**Kick-off: standard-size five-wire steering servo**

Owners of our radio-controlled cars need a replacement steering servo. The same unit goes into new cars. The servo amplifier sits in the car's electronics unit, so an ordinary three-wire servo won't work. Plan for 100,000 a year.

We sell the spare online and post it in a padded bag. It must survive a 1 m drop in that bag and a 20 N tug on its lead. Most returns of spares are for poor fit, so these interfaces are fixed:

- Mounting: 3 mm screws with washers or grommets, on a 48.5 × 10 mm pattern. The body stands in a 41 × 20.5 mm gap.
- Shaft: 9.9 mm from the centre of the pattern, its tip 14.5 mm above the underside of the mounting ears. It takes our 25-tooth, 5.9 mm horn and a 2.6 × 8 mm self-tapping screw.
- Lead: it leaves low at the shaft end, between two posts with 7 mm clear.
- Electrical: keyed five-way plug, 2 mm pitch. Two wires feed a brushed motor at 4.8 to 6 V; three read a 5 kΩ potentiometer.

Targets:

- 0.29 N·m at stall on 6 V.
- 60° in 0.25 s or less, unloaded, on 6 V.
- ±45° under command. If the position signal fails, the motor drives on to the end of travel. The servo must bear its own stall torque there, and the potentiometer must not act as the stop.
- No more than 45 mm high and 45 g with its lead.
- Steering corrections throughout a 20-minute battery run.
- Dry tracks and dust. Waterproofing isn't asked for.
- No disturbance to the car's radio.

The spare sells at about $15, so aim for a factory cost of $3.50.

We have our own assembly line and tool room. Around us are the usual suppliers of machined, stamped, cast, moulded and sintered parts, gear cutting down to module 0.3, springs, cable sets, circuit boards, small motors and packaging.

---

Heights are from the base; x runs along the case toward the lead.

**1. Torque from a motor that fits the gap**

- On a 20 mm horn, stall gives 0.29 / 0.020 = 14.5 N sideways at the shaft.
- A body 20.2 mm wide with 1.1 mm walls leaves 18.0 mm inside. A 17 mm brushed can motor fits, and a 20 mm one doesn't.
- The motor gives 1.8 mN·m at stall and 13,900 rpm on 6 V. At an assumed 60% efficiency the train needs 0.29 / (0.0018 × 0.6) = 269:1. I take 273:1.
- Speed is then 13,900 / 273 = 51 rpm, or 306°/s.

**2. Motor and potentiometer side by side, gears above**

- The motor stands upright at x = -10.35, with the potentiometer on the output axis at x = 9.9. A deck separates them from the gears.
- A motor lying down saves little height, since its can is 17 mm both ways, and it needs a right-angle gear.
- A potentiometer on its own geared shaft would add backlash to the position signal. Under the output it reads the shaft directly.
- The motor fills 3 to 20 mm, the gears 21.3 to 33 mm, and the shaft ends at 40.7 mm.

**3. Four reductions on two pins**

- Three equal stages need 6.5:1 each. At module 0.5, a 9-tooth pinion then needs a 58-tooth wheel, 29 mm across. That can't fit.
- Four stages do: 9:51 and 10:50 at module 0.3, 10:35 at 0.4, and 12:33 at 0.5.
- The first three share a 9.0 mm centre distance, so the train folds back and forth between two axes. The second gear turns directly above the motor, on a pin held by a post that bridges the motor pinion.
- Teeth grow with the load. The last mesh carries 0.29 / 0.00825 = 35 N over a 4.5 mm face.

**4. Plastic teeth, for the price**

- Cut metal gears would be stronger, but each needs turning and hobbing. The $3.50 aim decides for moulded gears, with only the small motor pinion cut from brass.
- From the motor on, the materials are brass, PA6, acetal, glass-filled PA6 and acetal. No like pair meshes.
- I estimate root stresses of 29 MPa in the acetal and 44 MPa in the glass-filled teeth at stall, still to be tested.

**5. Holding the output shaft**

- The output gear turns on a hollow boss of the deck and, higher up, in an oiled sintered bush. Two ball bearings would run with less play, but the price rules them out.
- The horn acts at 38.8 mm, the bush at 34.65 and the boss at 26.0. The horn puts 14.5 × 12.8 / 8.65 = 21 N on the bush; the last mesh adds up to 8 N.
- Diametral play is 0.05 mm in the bush and 0.06 mm on the boss.

**6. Stops that act before the potentiometer's**

- A lug on the output gear meets two ribs in the top cover at ±90°. The potentiometer turns 270°, so it keeps 45° in hand each way.
- At a mean radius of 5.9 mm, stall puts 0.29 / 0.0059 = 49 N on the lug. It acts 5.8 mm above the middle of the boss, so the bush takes 49 × 5.8 / 8.65 = 33 N, or about 36 N with the last mesh. That is the bush's worst load at stall.
- The potentiometer's shaft has 0.15 mm of room all round in its slot. Four small ribs nip its flats by 0.04 mm and pass on the angle, so the gear's side load goes to the bearings.

**7. A case in three layers**

- Two halves split lengthwise would cut through every bearing seat. Three layers keep each seat whole in one moulding.
- The mounting ears belong to the top cover, so the bush's load reaches the chassis without crossing a seam.
- The case is PA6-GF30. I estimate its mass at 13 g. Aluminium of the same shape is twice as dense and would take the servo from 37 to about 50 g, over the limit.
- Lips locate both seams and hinder dust, less so round the motor, where only two stubs of the lower lip remain. With no waterproofing asked for, there are no seals.

**8. Drops and tugs**

- Five crush ribs grip the motor can with 0.08 mm of interference across it. The bottom cover presses the junction board against the motor's end and the motor against its seat.
- A soft strain relief is moulded over the lead, with a flange inside the wall. A 20 N tug over about 16 mm² of case wall gives 1.3 MPa. It stays off the solder only if the soft flange and its bond to the wires hold, which a pull test must show.

**9. Wiring**

- A passive board joins the five wires to the motor tags and the potentiometer's pins. A 100 nF chip capacitor on the board, across the motor, damps brush noise.
- Stall draws 0.6 A and reversal 1.2 A, against 2 A per plug contact.
- After a lost position signal the motor sits stalled at 6 × 0.6 = 3.6 W, about nine times the heat it can sustain, and could cause burns. It needs a low-resistance thermal cut-out, at some cost, set by tests to open with the motor locked but not during a 20-minute run.

**Making it at 100,000 a year**

- Case pieces: injection moulded. Drafted walls and straight-pull shapes suit this volume.
- Gears: injection moulded. The three compound gears have their bores reamed to 1.5 mm. Gates on the first and second lie in dimples, clear of what lies beneath.
- Motor pinion: turned, reamed and hobbed.
- Gear pins: 420 stainless wire, cut, hardened and ground to 1.47 mm.
- Bush: pressed, sintered and oiled.
- Strain relief: TPE moulded over the lead.
- Board: 0.8 mm FR4.
- Label: die-cut polyester film.
- Bought: motor, potentiometer, capacitor, four 1.7 × 28 case screws, one 1.7 × 6 screw, and the lead with its plug.

**Assembly**

1. Press the pinion on the motor, and the motor into the middle case from below.
2. Press in the potentiometer and fit its screw.
3. Lay the first gear 0.5 mm off its axis and slide it under the post into mesh. Press in both pins.
4. Fit the second gear. Centre the potentiometer, back it with an anvil, and fit the output gear. The third gear follows, because its wheel overlaps the output teeth. Grease the train.
5. Press the bush into the top cover, and the cover over shaft and pins.
6. Fit the board with its capacitor and lead, and solder tags and pins in place.
7. Fit the bottom cover and four screws from below. Test, then apply the label.

The screws allow inspection, but a failed servo is replaced whole.

**Check against the brief**

- Mounting: met. Holes are 4.5 mm on 48.5 × 10 mm; the body is 40.5 × 20.2 mm, which leaves 0.5 and 0.3 mm in the gap.
- Shaft: met for position (9.9 mm), tip height (40.7 - 26.2 = 14.5 mm), spline (25 teeth, 5.9 mm) and horn screw (2.1 mm pilot, 7.5 mm deep).
- Lead exit: met, 6.4 mm wide in 7 mm.
- Plug and electrical interface: met for five keyed ways at 2 mm pitch, two motor wires and three to a 5 kΩ potentiometer. I've assumed JST PH; you must still confirm the car's connector and wire order.
- Stall torque: to be tested. The calculation gives 0.29 N·m, with no margin if efficiency falls below 60%.
- Speed: to be tested. The motor's rated speed gives 0.20 s per 60°, before gear friction slows it.
- Travel: met, ±90° between stops for ±45° under command.
- Stall torque at the stops: not met. Arrival can damage teeth and a lasting stall overheats the motor; the steady load is to be tested.
- Height: met, 40.7 mm of 45 mm.
- Mass: met by estimate, 37 g of 45 g with the short lead drawn. Each further 100 mm of five 28 AWG wires adds about 0.7 g.
- 20-minute run: to be tested. The motor should sustain about a third of its stall torque.
- Drop, tug, dust and radio noise: to be tested.
- Cost: not costed; the parts and labour must be priced against $3.50 before release. Moulded gears and one sintered bush serve it; protection at the stops adds to it.

**Weak spots**

- Lost motion is about 1.4° at the spline, or 0.5 mm on a 20 mm horn. Tighter fits would risk binding.
- The boss and journal fits need mould inserts tuned to ±0.015 mm, proved on first shots. Ordinary moulding scatter would make some servos bind.
- With no clutch, a full-speed run into a stop can damage teeth. A lost position signal causes just such a run, so the second gear needs a clutch that slips above stall torque but before teeth yield; its room between the neighbouring gears must be checked and its setting tested, and it adds cost. Road shocks rely on a sprung horn in the car, which the brief doesn't mention and you must confirm.
- The lead's length must still be settled with the car's layout.

You'll find neither the clutch nor the cut-out in the model that follows. Both hold up release, because a lost signal could otherwise wreck the gears or overheat the servo.

design.py (build123d, millimetres) builds the pieces and their assembly, and ends with product, the parts list, where each made piece names the folder of its shop programs. Its other words: bodies: what moves as one, the first standing still; joins: how the copies of a body hold; joints: a tree, each at 0 in the pose drawn; stops: copies that meet at the end of a range; couples: gears, screws, belts and cables; cables: drawn only; order: each copy with the way it comes from, and how far; show: about six seconds of the product at work; part_of: the larger machine; yearly: how many are made in a year; spec: the ratings, loads, sizes and flows of such a product; drives: what moves each axis; tools: tool points with their payload. Part 1 of 2:

FILE: design.py
"""Standard-size five-wire steering servo: x toward the lead, z up from the base."""

from math import acos, cos, pi, radians, sin, tan
from typing import NamedTuple

from build123d import *


# ---------------------------------------------------------------- case, outside
LENGTH, WIDTH, CORNER_R = 40.5, 20.2, 1.5  # at the lower seam
DRAFT, RIB_DRAFT = 0.5, 1.0
LOWER_SEAM, UPPER_SEAM, SEAM_BEVEL = 3.0, 24.0, 0.15
BASE_DRAFT, BASE_R = 1.0, 0.4
CORNER_STEP, CORNER_STEP_W = 0.4, 4.6  # the base is relieved round each screw
TAB_Z, TAB_T, TAB_SPAN, TAB_W, TAB_R = 26.2, 2.5, 55.0, 17.6, 1.0
TAB_EDGE_R, TAB_ROOT_R = 0.25, 0.5
MOUNT_X, MOUNT_Y, MOUNT_D = 48.5, 10.0, 4.5  # standard-size servo mounting pattern
MOUNT_BEVEL = 0.4  # under each hole
SHOULDER_Z, SHOULDER_R = 34.9, 0.4
MOTOR_END_Z, LEAD_END_Z = 32.1, 32.4  # the shoulder falls toward both ends
SLOPE_X, BEVEL_X = -2.5, 17.6  # where it starts to fall
TOP_Z, TOP_W, TOP_EDGE_R, TOP_DRAFT = 35.3, 18.2, 0.15, 3.0
PLATFORM_FOOT_X, PLATFORM_FOOT_Z, PLATFORM_X0, PLATFORM_X1, PLATFORM_R = -18.7, 31.8, -16.3, -2.3, 0.8
PAD_X0, PAD_X1, PAD_FOOT_X, PAD_R, PAD_BROW_R, PAD_EDGE_R = -1.1, 18.2, 19.9, 0.4, 0.8, 0.3
BUMP_R, BUMP_GROOVE_R = 2.1, 3.2
RECESS_X, RECESS_L, RECESS_W, RECESS_DEPTH = -9.1, 11.4, 16.4, 0.3
LABEL_X, LABEL_L, LABEL_W, LABEL_T, LABEL_R = -8.6, 10.2, 16.0, 0.1, 0.3
BOSS_FOOT_D, BOSS_TOP_D, BOSS_Z, BOSS_EDGE_R, BOSS_FOOT_R = 14.7, 11.6, 36.9, 0.5, 0.8
TIP_Z = 40.7
SPLINE_D, SPLINE_ROOT_D, SPLINE_TEETH, SPLINE_BEVEL = 5.9, 5.5, 25, 0.4  # 25T servo spline
HORN_HOLE_D, HORN_HOLE_DEPTH = 2.1, 7.5  # pilot for a 2.6 x 8 self-tapping horn screw
LEAD_IN = 0.3


# ---------------------------------------------------------------- gear train
class Stage(NamedTuple):
    module: float
    pinion: int
    wheel: int
    shift: float  # added to the pinion, taken from the wheel
    face: float
    pinion_thinning: float  # backlash, in modules
    wheel_thinning: float

    @property
    def centres(self):
        return self.module * (self.pinion + self.wheel) / 2

    @property
    def ratio(self):
        return self.wheel / self.pinion


STAGE_1 = Stage(0.3, 9, 51, 0.4, 1.0, 0, 0.2)  # motor to first gear; the finest hob is module 0.3
STAGE_2 = Stage(0.3, 10, 50, 0.4, 1.7, 0, 0.15)  # first to second gear
STAGE_3 = Stage(0.4, 10, 35, 0.4, 2.6, 0, 0.1)  # second to third gear
STAGE_4 = Stage(0.5, 12, 33, 0.2, 4.5, 0.18, -0.1)  # third gear to output; the acetal teeth are thickened at the glass-filled pinion's expense
PRESSURE_ANGLE = 20
# The seats of the axes are held to 0.03 from each other. The teeth and pins run in grease, which isn't drawn
OUTPUT_X = 9.9
MIDDLE_X = OUTPUT_X - STAGE_4.centres
MOTOR_X = MIDDLE_X - STAGE_1.centres
END_FLOAT, FACE_GAP, STILL_GAP = 0.1, 0.4, 0.3  # at each thrust face, between wheels that pass, and before a shaft's end
# The compound gears' bores are reamed. Journal, hub bore and spigot run as moulded, from inserts that are tuned to 0.015 either way.
PIN_PLAY, JOURNAL_PLAY, SPIGOT_PLAY = 0.03, 0.05, 0.06  # with the backlash they leave 1.4 degrees of lost motion at the spline
CRUSH, PIN_CRUSH = 0.08, 0.02  # interference across the facets or ribs of a moulded seat, and of those at both ends of a gear pin
SEAT_FACETS, PIN_FACETS = 12, 8
GATE_R, DIMPLE_D, DIMPLE_DEPTH, GATES = 5.0, 1.6, 0.3, 3  # the gates' stubs lie sunk, clear of what passes under the wheel
GEARS_TOP = 33.0
OUTPUT_Z = THIRD_Z = GEARS_TOP - STAGE_3.face - FACE_GAP - STAGE_4.face  # undersides of the teeth
SECOND_Z = THIRD_Z - FACE_GAP - STAGE_2.face
FIRST_Z = SECOND_Z - FACE_GAP - STAGE_1.face
THIRD_PINION_L = STAGE_4.face + FACE_GAP
DRUM_D, DRUM_BORE, DRUM_H, DRUM_ROOF, DRUM_HUB_D = 9.4, 7.2, 6.2, 1.1, 3.4
THIRD_HUB_D, THIRD_RIM_D, WEB_T = 4.4, 10.4, 1.4
HUB_D, HUB_BORE, HUB_Z, OUTPUT_RIM_D, OUTPUT_ROOM_D = 8.0, 5.6, 24.5, 12.2, 18.0
NECK_D = 7.2
SLOT_PLAY, DRIVE_RIB_R, DRIVE_RIB_PITCH, DRIVE_RIB_Z, DRIVE_RIB_NIP = 0.3, 0.25, 1.5, 30.2, 0.04  # the slot that turns the potentiometer
LUG_W, LUG_R, LUG_Z = 2.4, 7.0, 32.8
TRAVEL = 90  # each way, to the stops
PINION_Z, PINION_L, PINION_BEVEL = 21.3, 2.0, 0.1
GEAR_BORE, PIN_BEVEL, PIN_TOP, SOCKET_TOP = 1.5, 0.15, 34.4, 34.5
PIN_D = GEAR_BORE - PIN_PLAY
MIDDLE_PIN_Z, SHORT_PIN_Z = 20.5, 24.4
BUSH_D, BUSH_BORE, BUSH_Z, BUSH_L, BUSH_BEVEL, BUSH_LAND = 9.2, 6.0, 33.4, 2.5, 0.2, 0.15
JOURNAL_D = BUSH_BORE - JOURNAL_PLAY

# ---------------------------------------------------------------- case, inside
WALL, RIB_T, INNER_R, ROOT_R = 1.1, 1.0, 0.5, 0.3
LIP_T, LIP_H, LIP_PLAY, LIP_BEVEL = 0.5, 0.6, 0.1, 0.2
SEAM_INSET = (UPPER_SEAM - LOWER_SEAM) * tan(radians(DRAFT))
SCREW_X, SCREW_Y, COLUMN_R = 35.5, 15.2, 1.85
SCREW_D, SCREW_L, SCREW_HOLE_D, SCREW_PILOT_D = 1.7, 28, 1.9, 1.45
PILOT_DEPTHS = (7.0, 9.2)  # at the motor end and at the lead end, each cored to just under the shoulder
HEAD_ROOM_D, HEAD_ROOM_DEPTH = 3.3, 1.6
BORE_WAIST_Z = (LOWER_SEAM + UPPER_SEAM) / 2  # the core pins of the screw bores meet here
DECK_T, DECK_RIB_H = 1.2, 0.8
DECK_Z1 = FIRST_Z - FACE_GAP
DECK_Z0 = DECK_Z1 - DECK_T
CEILING_Z, ATTIC_X, ATTIC_W = 33.8, -15.4, 15.8
COVE_R, COVE_TURN_R = 0.6, 0.7  # half a wall, where the top cover's ceiling meets its walls, and the corners that this cove runs round
PIN_BOSS_D, SOCKET_BOSS_D = 3.2, 2.8
POST_D, POST_BORE, POST_FLAT, POST_ROOF_Z, POST_ROOF_T, POST_TOP = 6.4, 4.2, 1.1, 23.6, 1.0, 26.4
FIRST_GEAR_SLIDE = 0.5  # the first gear drops in this far off its pin, then slides under the post
SPIGOT_D, SPIGOT_BORE, SPIGOT_TOP = HUB_BORE - SPIGOT_PLAY, 3.8, 27.5
BUSH_HOUSING_D, SHAFT_HOLE_D = 11.4, 6.2
STOP_T, STOP_Y, STOP_Z = 1.6, 4.8, 30.8
CRADLE_Z, CRADLE_ANGLE, SEAT_PLAY = 7.0, 90, 0.15
CAN_RIB_ANGLES = (30, 90, 180, 270, 330)  # crush ribs round the motor, on the cradle and the walls
CAN_RIB_H, CAN_RIB_CREST, CAN_RIB_RAMP = 1.1, 0.4, 1.5
LIP_END_X, LIP_STUB_L, LIP_STUB_SPAN = -6.5, 1.8, 8.8
BOARD_POST_X, BOARD_POST_SPAN, BOARD_POST_D, BOARD_PEG_D = 12.5, 12.4, 2.2, 1.2
BOARD_REST_L, COVER_PRELOAD = 4.0, 0.04  # the bottom cover's floor springs by so much as the screws close the seam

# ---------------------------------------------------------------- motor, potentiometer and board
MOTOR_PLAY, POT_PLAY = 0.05, 0.1  # of the shafts inside the bought units
MOTOR_D, MOTOR_L, MOTOR_Z = 17.0, 17.0, 20.0  # z of its face
CAN_T, MAGNET_BORE = 0.6, 12.2
CAP_D, CAP_T, CAP_PROUD = 15.8, 2.0, 0.3  # the plastic end cap keeps the can's rim off the board
ARMATURE_D, ARMATURE_L, ARMATURE_DEPTH, POLE_GAP, COMMUTATOR_D = 11.6, 8.0, 3.0, 1.4, 3.0
NOSE_D, NOSE_H, TAIL_D, TAIL_H, MOTOR_SHAFT_D = 5.0, 1.0, 4.0, 1.2, 1.5
KNURL_RIDGES, KNURL_H, KNURL_L = 8, 0.02, 1.2
PINION_BORE = MOTOR_SHAFT_D  # only the knurl's ridges bite, so that the thin brass ring isn't stretched
PEG_SPAN, PEG_D, PEG_TIP_D, PEG_H, PEG_RIB_W = 10.0, 1.4, 1.2, 1.0, 1.9
TAG_SPAN, TAG_W, TAG_T, TAG_L = 11.0, 1.2, 0.3, 1.6
POT_W, POT_H, POT_Z, POT_R = 9.5, 4.2, 18.0, 0.6  # z of its face
POT_BUSH_D, POT_BUSH_H, POT_FRAME_Z = 5.0, 2.2, 16.8
POT_SHAFT_D, POT_FLATS, POT_SHAFT_TOP = 3.5, 2.4, 31.6
POT_EAR_X, POT_EAR_W, POT_EAR_T, POT_EAR_HOLE_D = -7.0, 4.2, 1.5, 2.0
POT_SCREW_L, POT_BOSS_D = 6, 4.0
POT_PIN_D, POT_PIN_PITCH, POT_PIN_X, POT_PIN_FOOT_X, POT_PIN_ROOT, POT_PIN_BEND = 0.5, 2.0, 3.8, -2.5, 1.0, 1.5
BOARD_T, BOARD_W, BOARD_BODY_L, BOARD_R = 0.8, 16.0, 29.6, 1.0
BOARD_TOP = MOTOR_Z - MOTOR_L
BOARD_Z = BOARD_TOP - BOARD_T
BOARD_TONGUE_X, BOARD_TONGUE_W = -17.4, 9.0
TAIL_HOLE_D, TAG_HOLE_D, POT_PIN_HOLE_D, BOARD_PEG_HOLE_D = 4.4, 1.5, 0.8, 1.3
LEAD_HOLE_X, LEAD_HOLE_D, LEAD_HOLE_PITCH, WIRE_BEND_R = 11.0, 0.6, 1.6, 2.5
CAPACITOR_X, CAPACITOR_L, CAPACITOR_W, CAPACITOR_H = 0.5, 2.0, 1.25, 0.85  # an 0805 chip on the board, beside the motor

# ---------------------------------------------------------------- lead
LEAD_Z = 4.2
SLEEVE_W, SLEEVE_H, SLEEVE_R, SLEEVE_L, SLEEVE_TAPER = 5.6, 2.7, 0.9, 3.5, 2.0
COLLAR_W, COLLAR_H, COLLAR_R, COLLAR_L = 6.4, 3.3, 1.0, 1.1
FLANGE_W, FLANGE_H, FLANGE_L = 8.4, 4.6, 1.5  # takes a pull on the lead to the inside of the wall
NOTCH_W, NOTCH_R, NECK_SQUEEZE = 5.4, 0.6, 0.3  # the case and the bottom cover squeeze the soft neck
NOTCH_H = 2 * (LEAD_Z - LOWER_SEAM)
WIRE_D, WIRE_PITCH, WIRE_WEB = 0.8, 0.82, 0.4
WIRE_COLOURS = ("black", "red", "white", "yellow", "brown")
MOUTH_W, MOUTH_H, MOUTH_DEPTH = 4.3, 1.4, 0.8
TWIST_X, TWIST_Y, TWIST_ANGLE, TWIST_HEADING = 29.5, 0.5, 25, 15
LOOP_X, LOOP_R, PLUG_X, PLUG_Y = 58.0, 7.5, 47.5, -4.0
PLUG_PITCH, PLUG_W, PLUG_L, PLUG_H = 2.0, 11.8, 6.85, 4.5  # JST PH, five ways
PLUG_BODY_W, PLUG_BODY_H, PLUG_FLANGE, PLUG_RAIL_W = 10.8, 3.6, 1.0, 0.8
PLUG_WIRE_W, PLUG_WIRE_DEPTH, PLUG_PIN_W, PLUG_PIN_DEPTH = 1.4, 2.0, 0.7, 3.5

ON_BASE = (Align.CENTER, Align.CENTER, Align.MIN)
HANGING = (Align.CENTER, Align.CENTER, Align.MAX)


def lean(height, angle=DRAFT):
    """How far a drafted wall leans over its height."""
    return height * tan(radians(angle))


def level(z):
    return Plane.XY.offset(z)


def across(x):
    return Plane.YZ.offset(x)


def floor_of(part, z):
    """The part's widest level face at height z."""
    faces = [f for f in part.faces().filter_by(Plane.XY) if abs(f.center().Z - z) < 1e-4]
    return max(faces, key=lambda f: f.bounding_box().diagonal)


def rim(part, z):
    return floor_of(part, z).outer_wire().edges()


def roots(part, z):
    """The edges where ribs and bosses stand on the part's floor at height z."""
    return [edge for wire in floor_of(part, z).inner_wires() for edge in wire.edges()]


def circles(part, z, d):
    """The part's round edges of diameter d at height z."""
    return [e for e in part.edges().filter_by(GeomType.CIRCLE) if abs(e.arc_center.Z - z) < 1e-4 and abs(2 * e.radius - d) < 0.02]


def case_outline(inset=0.0):
    with BuildSketch() as outline:
        RectangleRounded(LENGTH - 2 * inset, WIDTH - 2 * inset, CORNER_R - inset)
    return outline.sketch


def case_room(inset, corner_r=INNER_R):
    """The inside of the case in plan, with a screw column in each corner."""
    column = COLUMN_R + inset - WALL
    with BuildSketch() as room:
        Rectangle(LENGTH - 2 * inset, WIDTH - 2 * inset)
        with GridLocations(SCREW_X + 4 * column, SCREW_Y + 4 * column, 2, 2):
            RectangleRounded(6 * column, 6 * column, column, mode=Mode.SUBTRACT)
        corners = [v for v in room.vertices() if abs(v.X) > LENGTH / 2 - inset - 0.01 or abs(v.Y) > WIDTH / 2 - inset - 0.01]
        fillet(corners, corner_r)
    return room.sketch


def chamber(inset, z0, z1):
    """A room of the case that opens downward."""
    with BuildPart() as room:
        extrude(level(z0) * case_room(inset), z1 - z0)
        draft(room.faces().filter_by(Plane.XY, reverse=True), level(z0), DRAFT)
        fillet(rim(room, z1), ROOT_R)
    return room.part


def tray(inset, floor):
    """A shallow room of the case that opens upward."""
    with BuildPart() as room:
        extrude(level(floor) * case_room(inset), 2 * LOWER_SEAM)
        fillet(rim(room, floor), ROOT_R)
    return room.part


def coring(inner_d, outer_d, z0, z1):
    """A ring with rounded edges, which thins a wheel to its web."""
    with BuildPart() as ring:
        with BuildSketch(Plane.XZ):
            with Locations(((inner_d + outer_d) / 4, (z0 + z1) / 2)):
                RectangleRounded((outer_d - inner_d) / 2, z1 - z0, INNER_R)
        revolve(axis=Axis.Z)
    return ring.part


def pilot_hole(d, depth):
    """Cored pilot for a thread-forming screw, with its lead-in at z = 0; d holds at half depth."""
    with BuildPart() as hole:
        Cone(d / 2 + lean(depth / 2), d / 2 - lean(depth / 2), depth, align=ON_BASE)
        Cone(d / 2 + LEAD_IN, d / 2, LEAD_IN, align=ON_BASE)
    return hole.part


def faceted_seat(d, depth, crush=CRUSH, facets=SEAT_FACETS, bevel=LIP_BEVEL):
    """Press seat for a round part, from its mouth at z = 0 upward; the facets bear and the corners give them room."""
    with BuildPart() as seat:
        with BuildSketch():
            RegularPolygon((d - crush) / 2, facets, major_radius=False)
        extrude(amount=depth)
        Cone(d / 2 + bevel, d / 2 - bevel, 2 * bevel, align=ON_BASE)
    return seat.part


def pin_seat(depth):
    return faceted_seat(PIN_D, depth, PIN_CRUSH, PIN_FACETS, PIN_BEVEL)


def gate_dimples():
    """Hollows in a wheel's underside, one round each gate."""
    with BuildPart() as dimples:
        with PolarLocations(GATE_R, GATES):
            Cone(DIMPLE_D / 2, DIMPLE_D / 2 - DIMPLE_DEPTH, DIMPLE_DEPTH, align=ON_BASE)
    return dimples.part


def shoulder_profile(drop=0.0):
    """The top cover from the side, lowered by drop."""
    end = LENGTH / 2
    with BuildSketch(Plane.XZ) as profile:
        Polygon((-end, 0), (end, 0), (end, LEAD_END_Z - drop - drop / 3), (BEVEL_X - drop / 3, SHOULDER_Z - drop),
                (SLOPE_X, SHOULDER_Z - drop), (-end, MOTOR_END_Z - drop), align=None)
    return profile.sketch


def polar(r, angle):
    return r * cos(angle), r * sin(angle)


def gear_outline(module, teeth, shift, thinning=0.0, turn=0.0):
    """Involute teeth with fully rounded roots. A tooth points along +x, turned on by turn pitches."""
    alpha, pitch = radians(PRESSURE_ANGLE), 2 * pi / teeth
    base = module * teeth / 2 * cos(alpha)
    tip = module * (teeth / 2 + 1 + shift)
    root = module * (teeth / 2 - 1.25 + shift)
    foot = max(base, root + 0.3 * module)
    radii = [foot + (tip - foot) * f for f in (0, 0.15, 0.4, 0.7, 1)]

    def half_angle(r):
        roll = acos(base / r)
        return (pi / 2 + 2 * shift * tan(alpha) - thinning) / teeth + tan(alpha) - alpha - tan(roll) + roll

    with BuildSketch() as outline:
        with BuildLine():
            for k in range(teeth):
                middle = (k + turn) * pitch
                rising = [polar(r, middle - half_angle(r)) for r in radii]
                falling = [polar(r, middle + half_angle(r)) for r in reversed(radii)]
                Spline(rising)
                ThreePointArc(rising[-1], polar(tip, middle), falling[0])
                Spline(falling)
                ThreePointArc(falling[-1], polar(root, middle + pitch / 2), polar(foot, middle + pitch - half_angle(foot)))
        make_face()
    return outline.sketch


def pinion_outline(stage, turn=0.0):
    return gear_outline(stage.module, stage.pinion, stage.shift, stage.pinion_thinning, turn)


def wheel_outline(stage):
    return gear_outline(stage.module, stage.wheel, -stage.shift, stage.wheel_thinning)


def spline_outline():
    """Serrations with rounded crests and roots."""
    quarter, flank_r = pi / SPLINE_TEETH / 2, (SPLINE_D + SPLINE_ROOT_D) / 4
    with BuildSketch() as outline:
        with BuildLine():
            for k, d in enumerate((SPLINE_D, SPLINE_ROOT_D) * SPLINE_TEETH):
                ThreePointArc(polar(flank_r, (2 * k - 1) * quarter), polar(d / 2, 2 * k * quarter), polar(flank_r, (2 * k + 1) * quarter))
        make_face()
    return outline.sketch


def flatted(d, flats):
    with BuildSketch() as section:
        Circle(d / 2)
        Rectangle(2 * d, flats, mode=Mode.INTERSECT)
    return section.sketch


# ---------------------------------------------------------------- case
def top_cover_skin():
    with BuildPart() as skin:
        # walls and shoulder
        extrude(level(UPPER_SEAM) * case_outline(SEAM_INSET), TOP_Z - UPPER_SEAM, taper=DRAFT)
        extrude(shoulder_profile(), WIDTH, both=True, mode=Mode.INTERSECT)
        shoulder = [e for e in skin.edges() if e.bounding_box().min.Z > TAB_Z + TAB_T]
        fillet([e for e in shoulder if abs(e.center().Y) > WALL or e.center().Z < SHOULDER_Z - WALL], SHOULDER_R)
        chamfer(rim(skin, UPPER_SEAM), SEAM_BEVEL)

        # mounting tabs
        with BuildPart() as tabs:
            with BuildSketch(level(TAB_Z)):
                RectangleRounded(TAB_SPAN, TAB_W, TAB_R)
            extrude(amount=TAB_T, taper=RIB_DRAFT)
            with Locations(-level(TAB_Z)), GridLocations(MOUNT_X, MOUNT_Y, 2, 2):
                CounterSinkHole(MOUNT_D / 2, MOUNT_D / 2 + MOUNT_BEVEL, counter_sink_angle=90)
            fillet(rim(tabs, TAB_Z + TAB_T), TAB_EDGE_R)

        # under the tabs the end walls take their draft the other way; above them lie coves
        with BuildSketch(Plane.XZ):
            with Locations((0, TAB_Z)):
                Trapezoid(LENGTH - 2 * SEAM_INSET + lean(TAB_Z - UPPER_SEAM, TOP_DRAFT), TAB_Z - UPPER_SEAM - 2 * SEAM_BEVEL, 90 - TOP_DRAFT,
                          rotation=180, align=(Align.CENTER, Align.MIN))
        extrude(amount=WIDTH / 2 - CORNER_R, both=True)
        cove_span = LENGTH - 2 * (lean(TAB_Z + TAB_T + TAB_ROOT_R - LOWER_SEAM) - TAB_ROOT_R)
        with BuildSketch(Plane.XZ):
            with Locations((0, TAB_Z + TAB_T)):
                Rectangle(cove_span, 2 * TAB_ROOT_R)
            with Locations((0, TAB_Z + TAB_T + TAB_ROOT_R)), GridLocations(cove_span, 0, 2, 1):
                Circle(TAB_ROOT_R, mode=Mode.SUBTRACT)
        extrude(amount=TAB_W / 2 - TAB_ROOT_R, both=True)

        # label platform with the bump over the middle pin
        spread = lean(TOP_Z - PLATFORM_FOOT_Z, TOP_DRAFT)
        with BuildPart() as platform:
            with BuildSketch(level(PLATFORM_FOOT_Z)):
                with Locations(((PLATFORM_X1 - LENGTH / 2) / 2, 0)):
                    RectangleRounded(LENGTH / 2 + PLATFORM_X1 + 2 * spread, TOP_W + 2 * spread, PLATFORM_R + spread)
                with Locations((PLATFORM_X1, 0)):
                    Circle(BUMP_R + spread)
            extrude(amount=TOP_Z - PLATFORM_FOOT_Z, taper=TOP_DRAFT)
            with BuildSketch(Plane.XZ):
                Polygon((PLATFORM_FOOT_X, PLATFORM_FOOT_Z), (PLATFORM_X0, TOP_Z), (PLATFORM_X0, TIP_Z), (-LENGTH, TIP_Z),
                        (-LENGTH, PLATFORM_FOOT_Z), align=None)
            extrude(amount=WIDTH, both=True, mode=Mode.SUBTRACT)
            fillet([e for e in platform.edges() if e.center().X < PLATFORM_X0 and abs(e.center().Y) > WALL], PLATFORM_R)
            fillet(rim(platform, TOP_Z), TOP_EDGE_R)
            with Locations((RECESS_X, 0, TOP_Z)):
                Box(RECESS_L, RECESS_W, RECESS_DEPTH, align=HANGING, mode=Mode.SUBTRACT)

        # shaft pad and boss
        with BuildPart() as pad:
            with BuildSketch(level(LEAD_END_Z)):
                with Locations(((PAD_X0 + LENGTH) / 2, 0)):
                    RectangleRounded(LENGTH - PAD_X0, TOP_W, PAD_R)
                with Locations((PLATFORM_X1, 0)):
                    Circle(BUMP_GROOVE_R, mode=Mode.SUBTRACT)
            extrude(amount=TOP_Z - LEAD_END_Z)
            with BuildSketch(Plane.XZ) as side:
                Polygon((-LENGTH, LEAD_END_Z), (PAD_FOOT_X, LEAD_END_Z), (PAD_X1, TOP_Z), (-LENGTH, TOP_Z), align=None)
                fillet(side.vertices().group_by(Axis.Y)[-1].sort_by(Axis.X)[-1], PAD_BROW_R)
            extrude(amount=WIDTH, both=True, mode=Mode.INTERSECT)
            fillet([e for e in rim(pad, TOP_Z) if e.bounding_box().min.X < OUTPUT_X], PAD_EDGE_R)
            with Locations((OUTPUT_X, 0, TOP_Z)):
                Cone(BOSS_FOOT_D / 2, BOSS_TOP_D / 2, BOSS_Z - TOP_Z, align=ON_BASE)
            fillet(circles(pad, BOSS_Z, BOSS_TOP_D), BOSS_EDGE_R)
            fillet(circles(pad, TOP_Z, BOSS_FOOT_D), BOSS_FOOT_R)
    return skin.part


def gear_chamber():
    """The room in the top cover. Its ceiling follows the shoulder, and meets the walls in a cove all round."""
    with BuildPart() as room:
        extrude(level(UPPER_SEAM) * case_room(SEAM_INSET + WALL, COVE_TURN_R), TOP_Z - UPPER_SEAM)
        draft(room.faces().filter_by(Plane.XY, reverse=True), level(UPPER_SEAM), DRAFT)
        with BuildSketch(Plane.XZ) as side:
            add(Plane.XZ.to_local_coords(shoulder_profile(SHOULDER_Z - CEILING_Z)))
            fillet(side.vertices().group_by(Axis.Y)[-1], COVE_TURN_R)
        extrude(amount=WIDTH, both=True, mode=Mode.INTERSECT)
        ceiling = [f for f in room.faces() if f.bounding_box().min.Z > TAB_Z]
        fillet([e for e in room.edges() if sum(e in f.edges() for f in ceiling) == 1], COVE_R)

        with BuildPart() as attic:  # raised under the label platform
            with BuildSketch(level(STOP_Z)):
                with Locations((ATTIC_X / 2, 0)):
                    RectangleRounded(-ATTIC_X, ATTIC_W, PLATFORM_R)
            extrude(amount=CEILING_Z - STOP_Z, taper=TOP_DRAFT)
            fillet(rim(attic, CEILING_Z), COVE_R)
        with BuildSketch(level(UPPER_SEAM)):  # widened round the output gear
            with Locations((OUTPUT_X, 0)):
                Circle(OUTPUT_ROOM_D / 2)
        extrude(amount=THIRD_Z + THIRD_PINION_L - UPPER_SEAM, taper=DRAFT)
    return room.part


def make_top_cover():
    with BuildPart() as cover:
        add(top_cover_skin())
        add(gear_chamber(), mode=Mode.SUBTRACT)

        # pin bosses, bush housing and the two stops
        with BuildSketch(level(CEILING_Z)):
            with Locations((MIDDLE_X, 0), (MOTOR_X, 0)):
                Circle(SOCKET_BOSS_D / 2)
        extrude(amount=GEARS_TOP + END_FLOAT - CEILING_Z)
        fillet(circles(cover, CEILING_Z, SOCKET_BOSS_D), ROOT_R)
        with Locations((OUTPUT_X, 0, BUSH_Z)):
            Cylinder(BUSH_HOUSING_D / 2, CEILING_Z - BUSH_Z, align=ON_BASE)
        stop_l = WIDTH / 2 - WALL - STOP_Y
        with BuildSketch(level(CEILING_Z)):
            with Locations((OUTPUT_X - (LUG_W + STOP_T) / 2 + lean(CEILING_Z - STOP_Z, RIB_DRAFT), 0)), GridLocations(0, 2 * STOP_Y + stop_l, 1, 2):
                Rectangle(STOP_T, stop_l)
        extrude(amount=CEILING_Z - STOP_Z, dir=(0, 0, -1), taper=RIB_DRAFT)

        # bush seat, shaft hole, pin sockets and screw pilots
        with Locations((OUTPUT_X, 0, BUSH_Z)):
            add(faceted_seat(BUSH_D, BUSH_L), mode=Mode.SUBTRACT)
            Cylinder(SHAFT_HOLE_D / 2, TIP_Z - BUSH_Z, align=ON_BASE, mode=Mode.SUBTRACT)
        with Locations(level(GEARS_TOP + END_FLOAT)), Locations((MIDDLE_X, 0), (MOTOR_X, 0)):
            add(pin_seat(SOCKET_TOP - GEARS_TOP - END_FLOAT), mode=Mode.SUBTRACT)
        for side, depth in zip((-1, 1), PILOT_DEPTHS):
            with Locations((side * SCREW_X / 2, 0, UPPER_SEAM)), GridLocations(0, SCREW_Y, 1, 2):
                add(pilot_hole(SCREW_PILOT_D, depth), mode=Mode.SUBTRACT)
    return cover.part


def seam_lip(z, inset, corner_r=INNER_R):
    """The lip that stands on a seam at height z and locates inside the next part's wall."""
    with BuildPart() as lip:
        extrude(level(z) * case_room(inset + LIP_PLAY, corner_r), LIP_H)
        chamfer(rim(lip, z + LIP_H), LIP_BEVEL)
    return lip.part


def post_window():
    """The room for the motor pinion, open toward the first gear."""
    floor = MOTOR_Z + NOSE_H
    with BuildPart() as window:
        with BuildSketch(level(floor)):
            with Locations((MOTOR_X, 0)):
                Circle(POST_BORE / 2)
                Rectangle(POST_FLAT + LIP_BEVEL, POST_BORE, align=(Align.MIN, Align.CENTER))
        extrude(amount=POST_ROOF_Z - floor, taper=RIB_DRAFT)
    return window.part


def can_ribs():
    """V ribs that grip the motor's can from its face to below its centre of mass. The flanks have draft, the narrow crests none; each starts with a ramp."""
    crest = (MOTOR_D - CRUSH) / 2
    apex = crest - CAN_RIB_CREST / 2
    with BuildPart() as ribs:
        with BuildSketch(level(DECK_Z0)):
            with Locations(*[Rotation(0, 0, angle) for angle in CAN_RIB_ANGLES]):
                Polygon((apex, 0), (apex + CAN_RIB_H, -CAN_RIB_H), (apex + CAN_RIB_H, CAN_RIB_H), align=None)
        extrude(amount=DECK_Z0 - CRADLE_Z, dir=(0, 0, -1), taper=DRAFT)
        Cylinder(crest, DECK_Z0, align=ON_BASE, mode=Mode.SUBTRACT)
        with Locations((0, 0, CRADLE_Z)):
            Cone(crest + 2 * LEAD_IN, crest - LEAD_IN, CAN_RIB_RAMP, align=ON_BASE, mode=Mode.SUBTRACT)
    return ribs.part


def make_middle_case():
    with BuildPart() as case:
        # walls, deck and locating lip
        extrude(level(LOWER_SEAM) * case_outline(), UPPER_SEAM - LOWER_SEAM, taper=DRAFT)
        chamfer(rim(case, LOWER_SEAM) + rim(case, UPPER_SEAM), SEAM_BEVEL)
        add(seam_lip(UPPER_SEAM, SEAM_INSET + WALL, COVE_TURN_R - LIP_PLAY))
        add(tray(SEAM_INSET + WALL + LIP_PLAY + LIP_T, DECK_Z1), mode=Mode.SUBTRACT)
        add(chamber(WALL, LOWER_SEAM, DECK_Z0), mode=Mode.SUBTRACT)

        # on the deck: output spigot with its ribs, middle pin boss, and the post over the motor pinion
        with BuildSketch(level(DECK_Z1)):
            with Locations((OUTPUT_X, 0)):
                Rectangle(WALL, WIDTH - 2 * WALL)
                Rectangle(LENGTH / 2 - WALL - OUTPUT_X, WALL, align=(Align.MIN, Align.CENTER))
        extrude(amount=DECK_RIB_H)
        with Locations((OUTPUT_X, 0, DECK_Z1)):
            Cone(SPIGOT_D / 2 + lean(HUB_Z - DECK_Z1), SPIGOT_D / 2, HUB_Z - DECK_Z1, align=ON_BASE)
        with Locations((OUTPUT_X, 0, HUB_Z)):  # no draft where the gear runs
            Cylinder(SPIGOT_D / 2, SPIGOT_TOP - HUB_Z, align=ON_BASE)
        chamfer(rim(case, SPIGOT_TOP), LEAD_IN)
        with Locations((MIDDLE_X, 0, MOTOR_Z)):
            Cylinder(PIN_BOSS_D / 2, FIRST_Z - END_FLOAT - MOTOR_Z, align=ON_BASE)
        with BuildSketch(level(DECK_Z1)):
            with Locations((MOTOR_X, 0)):
                Circle(POST_D / 2)
            with Locations((MOTOR_X + POST_FLAT, 0)):
                Rectangle(POST_D, POST_D, align=(Align.MIN, Align.CENTER), mode=Mode.SUBTRACT)
        extrude(amount=POST_ROOF_Z + POST_ROOF_T - DECK_Z1, taper=RIB_DRAFT)
        with Locations((MOTOR_X, 0, POST_ROOF_Z)):
            Cylinder(PIN_BOSS_D / 2, POST_TOP - POST_ROOF_Z, align=ON_BASE)

        # under the deck: motor seat with two pegs, the cradle and the ribs round the can
        with BuildSketch(level(MOTOR_Z)):
            with Locations((MOTOR_X, 0)):
                Circle(NOSE_D / 2 + WALL)
                SlotCenterToCenter(PEG_SPAN, PEG_RIB_W, rotation=90)
        extrude(amount=DECK_Z0 - MOTOR_Z)
        with Locations((MOTOR_X, 0, MOTOR_Z)), GridLocations(0, PEG_SPAN, 1, 2):
            Cone(PEG_TIP_D / 2, PEG_D / 2, PEG_H, align=HANGING)
        cradle_t = RIB_T + 2 * lean(DECK_Z0 - CRADLE_Z)
        with BuildSketch(level(DECK_Z0)):
            with BuildLine(mode=Mode.PRIVATE):
                bow = CenterArc((MOTOR_X, 0), MOTOR_D / 2 + SEAT_PLAY + cradle_t / 2, -CRADLE_ANGLE / 2, CRADLE_ANGLE)
            SlotArc(bow, cradle_t)
        extrude(amount=DECK_Z0 - CRADLE_Z, dir=(0, 0, -1), taper=DRAFT)
        with Locations((MOTOR_X, 0)):
            add(can_ribs())

        # under the deck: potentiometer seat, frame and screw boss
        with Locations((OUTPUT_X, 0, POT_Z)):
            Cylinder(POT_BUSH_D / 2 + WALL, DECK_Z0 - POT_Z, align=ON_BASE)
        with BuildPart() as frame:
            pocket = POT_W + 2 * SEAT_PLAY
            with BuildSketch(level(POT_FRAME_Z)):
                with Locations((OUTPUT_X, 0)):
                    RectangleRounded(pocket + 2 * RIB_T, pocket + 2 * RIB_T, POT_R + RIB_T)
                    RectangleRounded(pocket, pocket, POT_R, mode=Mode.SUBTRACT)
            extrude(amount=DECK_Z0 - POT_FRAME_Z)
            draft(frame.faces().filter_by(Plane.XY, reverse=True), -level(POT_FRAME_Z), RIB_DRAFT)
        boss_z = POT_Z - POT_H + POT_EAR_T
        with Locations((OUTPUT_X + POT_EAR_X, 0, boss_z)):
            Cone(POT_BOSS_D / 2, POT_BOSS_D / 2 + lean(DECK_Z0 - boss_z, RIB_DRAFT), DECK_Z0 - boss_z, align=ON_BASE)

        # two posts, whose pegs locate the board
        with Locations((BOARD_POST_X, 0, BOARD_TOP)), GridLocations(0, BOARD_POST_SPAN, 1, 2):
            Cone(BOARD_POST_D / 2, BOARD_POST_D / 2 + lean(DECK_Z0 - BOARD_TOP), DECK_Z0 - BOARD_TOP, align=ON_BASE)
            Cylinder(BOARD_PEG_D / 2, BOARD_T - END_FLOAT, align=HANGING)
        chamfer(circles(case, BOARD_Z + END_FLOAT, BOARD_PEG_D), LIP_BEVEL)

        # seats and holes
        with Locations((OUTPUT_X + POT_EAR_X, 0, boss_z)):
            add(pilot_hole(SCREW_PILOT_D, DECK_Z0 - boss_z), mode=Mode.SUBTRACT)
        with Locations((OUTPUT_X, 0, POT_Z)):
            add(faceted_seat(POT_BUSH_D, DECK_Z0 - POT_Z), mode=Mode.SUBTRACT)
        with Locations((OUTPUT_X, 0, DECK_Z0)):
            Cone(SPIGOT_BORE / 2 + lean(SPIGOT_TOP - DECK_Z0, RIB_DRAFT), SPIGOT_BORE / 2, SPIGOT_TOP - DECK_Z0, align=ON_BASE, mode=Mode.SUBTRACT)
        with Locations((MOTOR_X, 0, MOTOR_Z)):
            add(faceted_seat(NOSE_D, NOSE_H + SEAT_PLAY), mode=Mode.SUBTRACT)
        add(post_window(), mode=Mode.SUBTRACT)
        for x, top, floor in ((MIDDLE_X, FIRST_Z - END_FLOAT, MIDDLE_PIN_Z), (MOTOR_X, POST_TOP, SHORT_PIN_Z)):
            with Locations(Location((x, 0, top), (180, 0, 0))):
                add(pin_seat(top - floor), mode=Mode.SUBTRACT)
        flare = lean(BORE_WAIST_Z - LOWER_SEAM)
        with Locations((0, 0, BORE_WAIST_Z)), GridLocations(SCREW_X, SCREW_Y, 2, 2):
            Cone(SCREW_HOLE_D / 2, SCREW_HOLE_D / 2 + flare, UPPER_SEAM - BORE_WAIST_Z, align=ON_BASE, mode=Mode.SUBTRACT)
            Cone(SCREW_HOLE_D / 2 + flare, SCREW_HOLE_D / 2, BORE_WAIST_Z - LOWER_SEAM, align=HANGING, mode=Mode.SUBTRACT)

        # notch for the strain relief
        with BuildSketch(across(LENGTH / 2)):
            with Locations((0, LOWER_SEAM)):
                RectangleRounded(NOTCH_W, 2 * NOTCH_H, NOTCH_R)
        extrude(amount=2 * WALL, both=True, mode=Mode.SUBTRACT)
    return case.part


def make_bottom_cover():
    with BuildPart() as cover:
        extrude(level(LOWER_SEAM) * case_outline(), LOWER_SEAM, dir=(0, 0, -1), taper=BASE_DRAFT)
        fillet(rim(cover, 0), BASE_R)
        with BuildSketch():
            with GridLocations(LENGTH, WIDTH, 2, 2):
                RectangleRounded(2 * CORNER_STEP_W, 2 * CORNER_STEP_W, COLUMN_R)
        extrude(amount=CORNER_STEP, mode=Mode.SUBTRACT)
        add(seam_lip(LOWER_SEAM, WALL))
        add(tray(WALL + LIP_PLAY + LIP_T, WALL), mode=Mode.SUBTRACT)

        # round the motor only two stubs of the lip remain
        with Locations((LIP_END_X, 0, LOWER_SEAM)):
            Box(LENGTH, WIDTH, LIP_H, align=(Align.MAX, Align.CENTER, Align.MIN), mode=Mode.SUBTRACT)
        with BuildPart() as stubs:
            with BuildSketch(level(LOWER_SEAM)):
                with Locations((WALL + LIP_PLAY + LIP_T / 2 - LENGTH / 2, 0)), GridLocations(0, LIP_STUB_SPAN, 1, 2):
                    Rectangle(LIP_T, LIP_STUB_L)
            extrude(amount=LIP_H)
            chamfer(stubs.edges().group_by(Axis.Z)[-1].group_by(Axis.X)[0], LIP_BEVEL)

        # room for the flange of the strain relief
        with Locations((LENGTH / 2 - WALL + LIP_PLAY, 0, WALL)):
            Box(2 * WALL, FLANGE_W + 2 * LEAD_IN, 2 * LOWER_SEAM, align=(Align.MAX, Align.CENTER, Align.MIN), mode=Mode.SUBTRACT)

        # a ring presses the board against the motor and the motor against its seat; two ribs clamp the board to its posts
        with BuildSketch(level(WALL)):
            with Locations((MOTOR_X, 0)):
                Circle(TAIL_HOLE_D / 2 + RIB_T)
                Circle(TAIL_HOLE_D / 2, mode=Mode.SUBTRACT)
            with Locations((BOARD_POST_X, 0)), GridLocations(0, BOARD_POST_SPAN, 1, 2):
                SlotOverall(BOARD_REST_L, RIB_T)
        extrude(amount=BOARD_Z + COVER_PRELOAD - WALL)
        fillet(roots(cover, WALL), ROOT_R)

        with Locations(-level(0)), GridLocations(SCREW_X, SCREW_Y, 2, 2):
            CounterBoreHole(SCREW_HOLE_D / 2, HEAD_ROOM_D / 2, HEAD_ROOM_DEPTH)
    return cover.part


def make_label():
    with BuildPart() as label:
        with BuildSketch():
            RectangleRounded(LABEL_L, LABEL_W, LABEL_R)
        extrude(amount=LABEL_T)
    return label.part


def lead_section():
    """The flat lead, across: five wires and the webs that join them."""
    with BuildSketch() as section:
        with GridLocations(WIRE_PITCH, 0, len(WIRE_COLOURS), 1):
            Circle(WIRE_D / 2)
        Rectangle((len(WIRE_COLOURS) - 1) * WIRE_PITCH, WIRE_WEB)
    return section.sketch


def make_strain_relief():
    """Moulded over the lead, and bonded to its insulation. Along x, from the outside of the end wall."""
    with BuildPart() as relief:
        with BuildSketch(across(-WALL)):
            RectangleRounded(FLANGE_W, FLANGE_H, COLLAR_R)
        extrude(amount=-FLANGE_L)
        fillet(relief.faces().sort_by(Axis.X)[0].edges(), TOP_EDGE_R)
        with BuildPart() as collar:
            with BuildSketch(across(0)):
                RectangleRounded(COLLAR_W, COLLAR_H, COLLAR_R)
            extrude(amount=COLLAR_L)
            fillet(collar.faces().sort_by(Axis.X)[-1].edges(), TOP_EDGE_R)
        with BuildSketch(across(-WALL)):
            RectangleRounded(NOTCH_W, NOTCH_H + NECK_SQUEEZE, NOTCH_R)
        extrude(amount=WALL)
        with BuildSketch(across(COLLAR_L)):
            RectangleRounded(SLEEVE_W, SLEEVE_H, SLEEVE_R)
        extrude(amount=SLEEVE_L, taper=SLEEVE_TAPER)
        fillet(relief.faces().sort_by(Axis.X)[-1].edges(), TOP_EDGE_R)

        # the mouth, and the room that the lead takes
        with BuildSketch(across(COLLAR_L + SLEEVE_L)):
            RectangleRounded(MOUTH_W, MOUTH_H, LEAD_IN)
        extrude(amount=-MOUTH_DEPTH, mode=Mode.SUBTRACT)
        extrude(across(0) * lead_section(), COLLAR_L + SLEEVE_L, both=True, mode=Mode.SUBTRACT)
    return relief.part


# ---------------------------------------------------------------- gear train
def make_motor_pinion():
    with BuildPart() as pinion:
        extrude(pinion_outline(STAGE_1), PINION_L)
        Hole(PINION_BORE / 2)
        chamfer(circles(pinion, 0, PINION_BORE), PINION_BEVEL)
    return pinion.part


def make_first_gear():
    height = THIRD_Z - END_FLOAT - FIRST_Z
    with BuildPart() as gear:
        extrude(wheel_outline(STAGE_1), STAGE_1.face)
        extrude(level(STAGE_1.face) * pinion_outline(STAGE_2, 0.5), height - STAGE_1.face)
        Hole(GEAR_BORE / 2)
        chamfer(circles(gear, height, GEAR_BORE), PIN_BEVEL)
        add(gate_dimples(), mode=Mode.SUBTRACT)
    return gear.part


def make_second_gear():
    hub_z = POST_TOP + END_FLOAT - SECOND_Z
    with BuildPart() as gear:
        extrude(wheel_outline(STAGE_2), STAGE_2.face)
        with BuildSketch(level(STAGE_2.face)):
            Circle(DRUM_D / 2)
        extrude(amount=DRUM_H - STAGE_2.face, taper=RIB_DRAFT)
        fillet(rim(gear, DRUM_H) + circles(gear, STAGE_2.face, DRUM_D), INNER_R)
        extrude(level(DRUM_H) * pinion_outline(STAGE_3), GEARS_TOP - SECOND_Z - DRUM_H)
        with BuildSketch():  # the drum is hollow and stands over the post
            Circle(DRUM_BORE / 2)
        extrude(amount=DRUM_H - DRUM_ROOF, taper=RIB_DRAFT, mode=Mode.SUBTRACT)
        with Locations((0, 0, hub_z)):  # the hub carries the bore down toward the wheel
            Cylinder(DRUM_HUB_D / 2, DRUM_H - DRUM_ROOF - hub_z, align=ON_BASE)
        fillet(floor_of(gear, DRUM_H - DRUM_ROOF).edges(), ROOT_R)
        Hole(GEAR_BORE / 2)
        chamfer(circles(gear, hub_z, GEAR_BORE), PIN_BEVEL)
        add(gate_dimples(), mode=Mode.SUBTRACT)
    return gear.part


def make_third_gear():
    with BuildPart() as gear:
        extrude(pinion_outline(STAGE_4), THIRD_PINION_L)
        extrude(level(THIRD_PINION_L) * wheel_outline(STAGE_3), STAGE_3.face)
        add(coring(THIRD_HUB_D, THIRD_RIM_D, THIRD_PINION_L + WEB_T, THIRD_PINION_L + 2 * STAGE_3.face), mode=Mode.SUBTRACT)
        Hole(GEAR_BORE / 2)
        chamfer(circles(gear, 0, GEAR_BORE), PIN_BEVEL)
    return gear.part


def make_output_gear():
    """From the underside of the teeth; the lug points along +x."""
    hub_z, neck_z, boss_z, tip_z = (z - OUTPUT_Z for z in (HUB_Z, BUSH_Z - END_FLOAT, BOSS_Z, TIP_Z))
    web_z0, web_z1 = (STAGE_4.face - WEB_T) / 2, (STAGE_4.face + WEB_T) / 2
    seat_z, rib_z, roof_z = (z - OUTPUT_Z for z in (SPIGOT_TOP + END_FLOAT, DRIVE_RIB_Z, POT_SHAFT_TOP + 2 * STILL_GAP))
    with BuildPart() as gear:
        extrude(wheel_outline(STAGE_4), STAGE_4.face)
        add(coring(HUB_D, OUTPUT_RIM_D, -STAGE_4.face, web_z0), mode=Mode.SUBTRACT)
        add(coring(NECK_D, OUTPUT_RIM_D, web_z1, 2 * STAGE_4.face), mode=Mode.SUBTRACT)
        Cylinder(HUB_D / 2, -hub_z, align=HANGING)
        with BuildSketch(level(STAGE_4.face)):
            Circle(NECK_D / 2)
        extrude(amount=neck_z - STAGE_4.face, taper=RIB_DRAFT)
        with BuildSketch(level(web_z1)):
            Rectangle(LUG_R, LUG_W, align=(Align.MIN, Align.CENTER))
        extrude(amount=LUG_Z - OUTPUT_Z - web_z1, taper=DRAFT)
        with Locations((0, 0, neck_z)):
            Cylinder(JOURNAL_D / 2, boss_z - neck_z, align=ON_BASE)
        with BuildPart():
            extrude(level(boss_z) * spline_outline(), tip_z - boss_z)
            with Locations((0, 0, tip_z)):
                Cone(SPLINE_D / 2 - SPLINE_BEVEL + tip_z, SPLINE_D / 2 - SPLINE_BEVEL, tip_z, align=HANGING, mode=Mode.INTERSECT)

        # bore for the spigot, and the slot with its lead-in, which clears the potentiometer's shaft all round
        with Locations(-level(hub_z)):
            CounterSinkHole(HUB_BORE / 2, HUB_BORE / 2 + LEAD_IN, seat_z - hub_z, 90)
        slot = flatted(POT_SHAFT_D + SLOT_PLAY, POT_FLATS + SLOT_PLAY)
        extrude(level(seat_z) * slot, roof_z - seat_z, mode=Mode.SUBTRACT)
        extrude(level(seat_z + LEAD_IN) * slot, LEAD_IN, dir=(0, 0, -1), taper=-45, mode=Mode.SUBTRACT)

        # four short ribs nip the flats at the shaft's tip: they pass the angle, and let the shaft tilt and slide
        with Locations((0, 0, rib_z)), GridLocations(DRIVE_RIB_PITCH, POT_FLATS - DRIVE_RIB_NIP + 2 * DRIVE_RIB_R, 2, 2):
            Cylinder(DRIVE_RIB_R, roof_z - rib_z, align=ON_BASE)
            Cone(DRIVE_RIB_R / 5, DRIVE_RIB_R, 2 * LEAD_IN, align=HANGING)

        # pilot for the horn screw
        with Locations((0, 0, tip_z)):
            CounterSinkHole(HORN_HOLE_D / 2, HORN_HOLE_D / 2 + LEAD_IN, HORN_HOLE_DEPTH, 90)
    return gear.part


def gear_pin(length):
    with BuildPart() as pin:
        Cylinder(PIN_D / 2, length, align=ON_BASE)
        chamfer(pin.edges().filter_by(GeomType.CIRCLE), PIN_BEVEL)
    return pin.part


def make_middle_pin():
    return gear_pin(PIN_TOP - MIDDLE_PIN_Z)


def make_short_pin():
    return gear_pin(PIN_TOP - SHORT_PIN_Z)


def make_output_bush():
    wall = (BUSH_D - BUSH_BORE) / 2
    with BuildPart() as bush:
        with BuildSketch(Plane.XZ) as section:  # each bevel ends in a land, for the punch's rim
            with Locations(((BUSH_D + BUSH_BORE) / 4, BUSH_L / 2)):
                Rectangle(wall - 2 * BUSH_LAND, BUSH_L)
            chamfer(section.vertices(), BUSH_BEVEL)
            with Locations(((BUSH_D + BUSH_BORE) / 4, BUSH_L / 2)):
                Rectangle(wall, BUSH_L - 2 * BUSH_BEVEL)
        revolve(axis=Axis.Z)
    return bush.part


# ---------------------------------------------------------------- electrics
def board_outline():
    with BuildSketch() as outline:
        Rectangle(BOARD_BODY_L, BOARD_W)
        Rectangle(-BOARD_TONGUE_X, BOARD_TONGUE_W, align=(Align.MAX, Align.CENTER))
        fillet(outline.vertices(), BOARD_R)
        with Locations((MOTOR_X, 0)):
            Circle(TAIL_HOLE_D / 2, mode=Mode.SUBTRACT)
        with Locations((BOARD_POST_X, 0)), GridLocations(0, BOARD_POST_SPAN, 1, 2):
            Circle(BOARD_PEG_HOLE_D / 2, mode=Mode.SUBTRACT)
    return outline.sketch


def make_junction_board():
    with BuildPart() as board:
        extrude(board_outline(), BOARD_T)
        with Locations((MOTOR_X, 0)), GridLocations(0, TAG_SPAN, 1, 2):
            Hole(TAG_HOLE_D / 2)
        with Locations((OUTPUT_X + POT_PIN_FOOT_X, 0)), GridLocations(0, POT_PIN_PITCH, 1, 3):
            Hole(POT_PIN_HOLE_D / 2)
        with Locations((LEAD_HOLE_X, 0)), GridLocations(0, LEAD_HOLE_PITCH, 1, len(WIRE_COLOURS)):
            Hole(LEAD_HOLE_D / 2)
    return board.part


def make_capacitor():
    with BuildPart() as capacitor:
        Box(CAPACITOR_W, CAPACITOR_L, CAPACITOR_H, align=ON_BASE)
    return capacitor.part


def make_motor_can():
    """Can, magnet and end cap; the face is at z = 0."""
    with BuildPart() as can:
        Cylinder(MOTOR_D / 2, MOTOR_L - CAP_PROUD, align=HANGING)
        fillet(rim(can, 0), CAN_T)
        Cylinder(CAP_D / 2, MOTOR_L, align=HANGING)
        Cylinder(NOSE_D / 2, NOSE_H, align=ON_BASE)
        with Locations((0, 0, -MOTOR_L)):
            Cylinder(TAIL_D / 2, TAIL_H, align=HANGING)
            with GridLocations(0, TAG_SPAN, 1, 2):
                Box(TAG_W, TAG_T, TAG_L, align=HANGING)
        with Locations((0, 0, -CAN_T)):
            Cylinder(MAGNET_BORE / 2, MOTOR_L - CAN_T - CAP_T, align=HANGING, mode=Mode.SUBTRACT)
        with Locations((0, 0, NOSE_H)):
            Hole((MOTOR_SHAFT_D + MOTOR_PLAY) / 2, NOSE_H + MOTOR_L)
        with GridLocations(0, PEG_SPAN, 1, 2):
            Cylinder((PEG_D + SEAT_PLAY) / 2, 2 * CAN_T, align=HANGING, mode=Mode.SUBTRACT)
    return can.part


def make_motor_armature():
    """Knurled shaft, three wound poles and commutator."""
    top = PINION_Z + PINION_L - MOTOR_Z
    with BuildPart() as armature:
        with Locations((0, 0, top)):
            Cylinder(MOTOR_SHAFT_D / 2, top + MOTOR_L - END_FLOAT, align=HANGING)
        chamfer(rim(armature, top), PIN_BEVEL)
        with BuildSketch(level(top - PINION_L / 2)):
            with PolarLocations(MOTOR_SHAFT_D / 2, KNURL_RIDGES):
                RegularPolygon(KNURL_H, 4)
        extrude(amount=KNURL_L / 2, both=True)
        with BuildSketch(level(-ARMATURE_DEPTH)):
            Circle(ARMATURE_D / 2)
            with PolarLocations(ARMATURE_D / 2, 3):
                SlotOverall(ARMATURE_D / 2, POLE_GAP, mode=Mode.SUBTRACT)
        extrude(amount=-ARMATURE_L)
        with Locations((0, 0, -CAN_T - END_FLOAT)):
            Cylinder(COMMUTATOR_D / 2, MOTOR_L - CAN_T - CAP_T - 2 * END_FLOAT, align=HANGING)
    return armature.part

def make_potentiometer_body():
    """The face is at z = 0."""
    with BuildPart() as body:
        with BuildSketch():
            RectangleRounded(POT_W, POT_W, POT_R)
        extrude(amount=-POT_H)
        chamfer(rim(body, 0), LEAD_IN)
        Cylinder(POT_BUSH_D / 2, POT_BUSH_H, align=ON_BASE)
        chamfer(rim(body, POT_BUSH_H), LIP_BEVEL)
        with BuildSketch(level(-POT_H)):
            SlotCenterPoint((POT_EAR_X / 2, 0), (POT_EAR_X, 0), POT_EAR_W)
            with Locations((POT_EAR_X, 0)):
                Circle(POT_EAR_HOLE_D / 2, mode=Mode.SUBTRACT)
        extrude(amount=POT_EAR_T)
        with Locations((0, 0, POT_BUSH_H)):
            Hole((POT_SHAFT_D + POT_PLAY) / 2, POT_BUSH_H + POT_H - POT_EAR_T)
        with Locations((POT_PIN_X, 0, -POT_H)), GridLocations(0, POT_PIN_PITCH, 1, 3):
            Cylinder(POT_PIN_D / 2, POT_PIN_ROOT, align=ON_BASE, mode=Mode.SUBTRACT)
    return body.part


def make_potentiometer_shaft():
    top, flats_z = POT_SHAFT_TOP - POT_Z, SPIGOT_TOP - 2 * STILL_GAP - POT_Z
    with BuildPart() as shaft:
        with Locations((0, 0, flats_z)):
            Cylinder(POT_SHAFT_D / 2, flats_z + POT_H - POT_EAR_T - 2 * POT_PLAY, align=HANGING)
        extrude(level(flats_z) * flatted(POT_SHAFT_D, POT_FLATS), top - flats_z)
        chamfer(rim(shaft, top), LEAD_IN)
    return shaft.part


def make_potentiometer_pin():
    """Long cranked terminal from the body down through the board."""
    root, board = -POT_H, BOARD_TOP - POT_Z
    with BuildPart() as pin:
        with BuildLine(Plane.XZ) as path:
            FilletPolyline((POT_PIN_X, root + POT_PIN_ROOT), (POT_PIN_X, root - POT_PIN_BEND),
                           (POT_PIN_FOOT_X, board + POT_PIN_BEND), (POT_PIN_FOOT_X, board - TAG_L), radius=POT_PIN_BEND)
        with BuildSketch(level(root + POT_PIN_ROOT)):
            with Locations((POT_PIN_X, 0)):
                Circle(POT_PIN_D / 2)
        sweep(path=path.line)
    return pin.part


def make_plug():
    """Wires enter at y = 0; it lies on z = 0 with its key rails up."""
    lying = (Align.CENTER, Align.MIN, Align.MIN)
    with BuildPart() as plug:
        Box(PLUG_BODY_W, PLUG_L, PLUG_BODY_H, align=lying)
        chamfer(plug.faces().sort_by(Axis.Y)[-1].edges(), LEAD_IN)
        Box(PLUG_W, PLUG_FLANGE, PLUG_H, align=lying)
        with Locations((0, 0, PLUG_BODY_H)), GridLocations(3 * PLUG_PITCH, 0, 2, 1):
            Box(PLUG_RAIL_W, PLUG_L - PLUG_FLANGE, PLUG_H - PLUG_BODY_H, align=lying)
        for y, size, depth in ((0, PLUG_WIRE_W, PLUG_WIRE_DEPTH), (PLUG_L - PLUG_PIN_DEPTH, PLUG_PIN_W, PLUG_PIN_DEPTH)):
            with Locations((0, y, PLUG_BODY_H / 2)), GridLocations(PLUG_PITCH, 0, len(WIRE_COLOURS), 1):
                Box(size, depth, size, align=(Align.CENTER, Align.MIN, Align.CENTER), mode=Mode.SUBTRACT)
    return plug.part


def tapping_screw(d, length):
    """Pointed pan-head screw for plastics, with a cross recess."""
    head_d, head_h, point = 1.9 * d, 0.83 * d, 0.8 * d
    with BuildPart() as screw:
        Cylinder(head_d / 2, head_h, align=ON_BASE)
        fillet(rim(screw, head_h), d / 3)
        Cylinder(d / 2, length - point, align=HANGING)
        with Locations((0, 0, -length)):
            Cone(d / 10, d / 2, point, align=ON_BASE)
        with Locations((0, 0, head_h)), PolarLocations(0, 2, angular_range=180):
            Box(d, d / 4, d / 2, align=HANGING, mode=Mode.SUBTRACT)
    return screw.part


def make_case_screw():
    return tapping_screw(SCREW_D, SCREW_L)


def make_potentiometer_screw():
    return tapping_screw(SCREW_D, POT_SCREW_L)


def wire_way(k):
    """Wire k, from its hole in the board over a slack arch, through the strain relief and round the loop to its contact in the plug."""
    place, plug_z = k - (len(WIRE_COLOURS) - 1) / 2, PLUG_BODY_H / 2
    stations = (  # middle of the flat lead, heading, pitch of the wires, twist
        (LEAD_HOLE_X + WIRE_BEND_R, 0, BOARD_TOP + WIRE_BEND_R, 0, LEAD_HOLE_PITCH - WIRE_D / 4, 0),
        (LENGTH / 2 - WALL - FLANGE_L, 0, LEAD_Z, 0, WIRE_PITCH, 0),
        (LENGTH / 2 + COLLAR_L + SLEEVE_L, 0, LEAD_Z, 0, WIRE_PITCH, 0),
        (TWIST_X, TWIST_Y, LEAD_Z, TWIST_HEADING, WIRE_PITCH, TWIST_ANGLE),
        (LOOP_X, PLUG_Y + 2 * LOOP_R, plug_z, 0, WIRE_PITCH, 0),
        (LOOP_X + LOOP_R, PLUG_Y + LOOP_R, plug_z, -90, WIRE_PITCH, 0),
        (LOOP_X, PLUG_Y, plug_z, 180, WIRE_PITCH, 0),
        (PLUG_X, PLUG_Y, plug_z, 180, PLUG_PITCH, 0),
        (PLUG_X - PLUG_WIRE_DEPTH, PLUG_Y, plug_z, 180, PLUG_PITCH, 0))
    way = [["case", [LEAD_HOLE_X, place * LEAD_HOLE_PITCH, BOARD_TOP], [0, 0, 1]]]
    for x, y, z, heading, pitch, twist in stations:
        (dx, dy), (aside, down) = polar(1, radians(heading)), polar(place * pitch, radians(twist))
        way.append(["case", [x - aside * dy, y + aside * dx, z - down], [dx, dy, 0]])
    return way
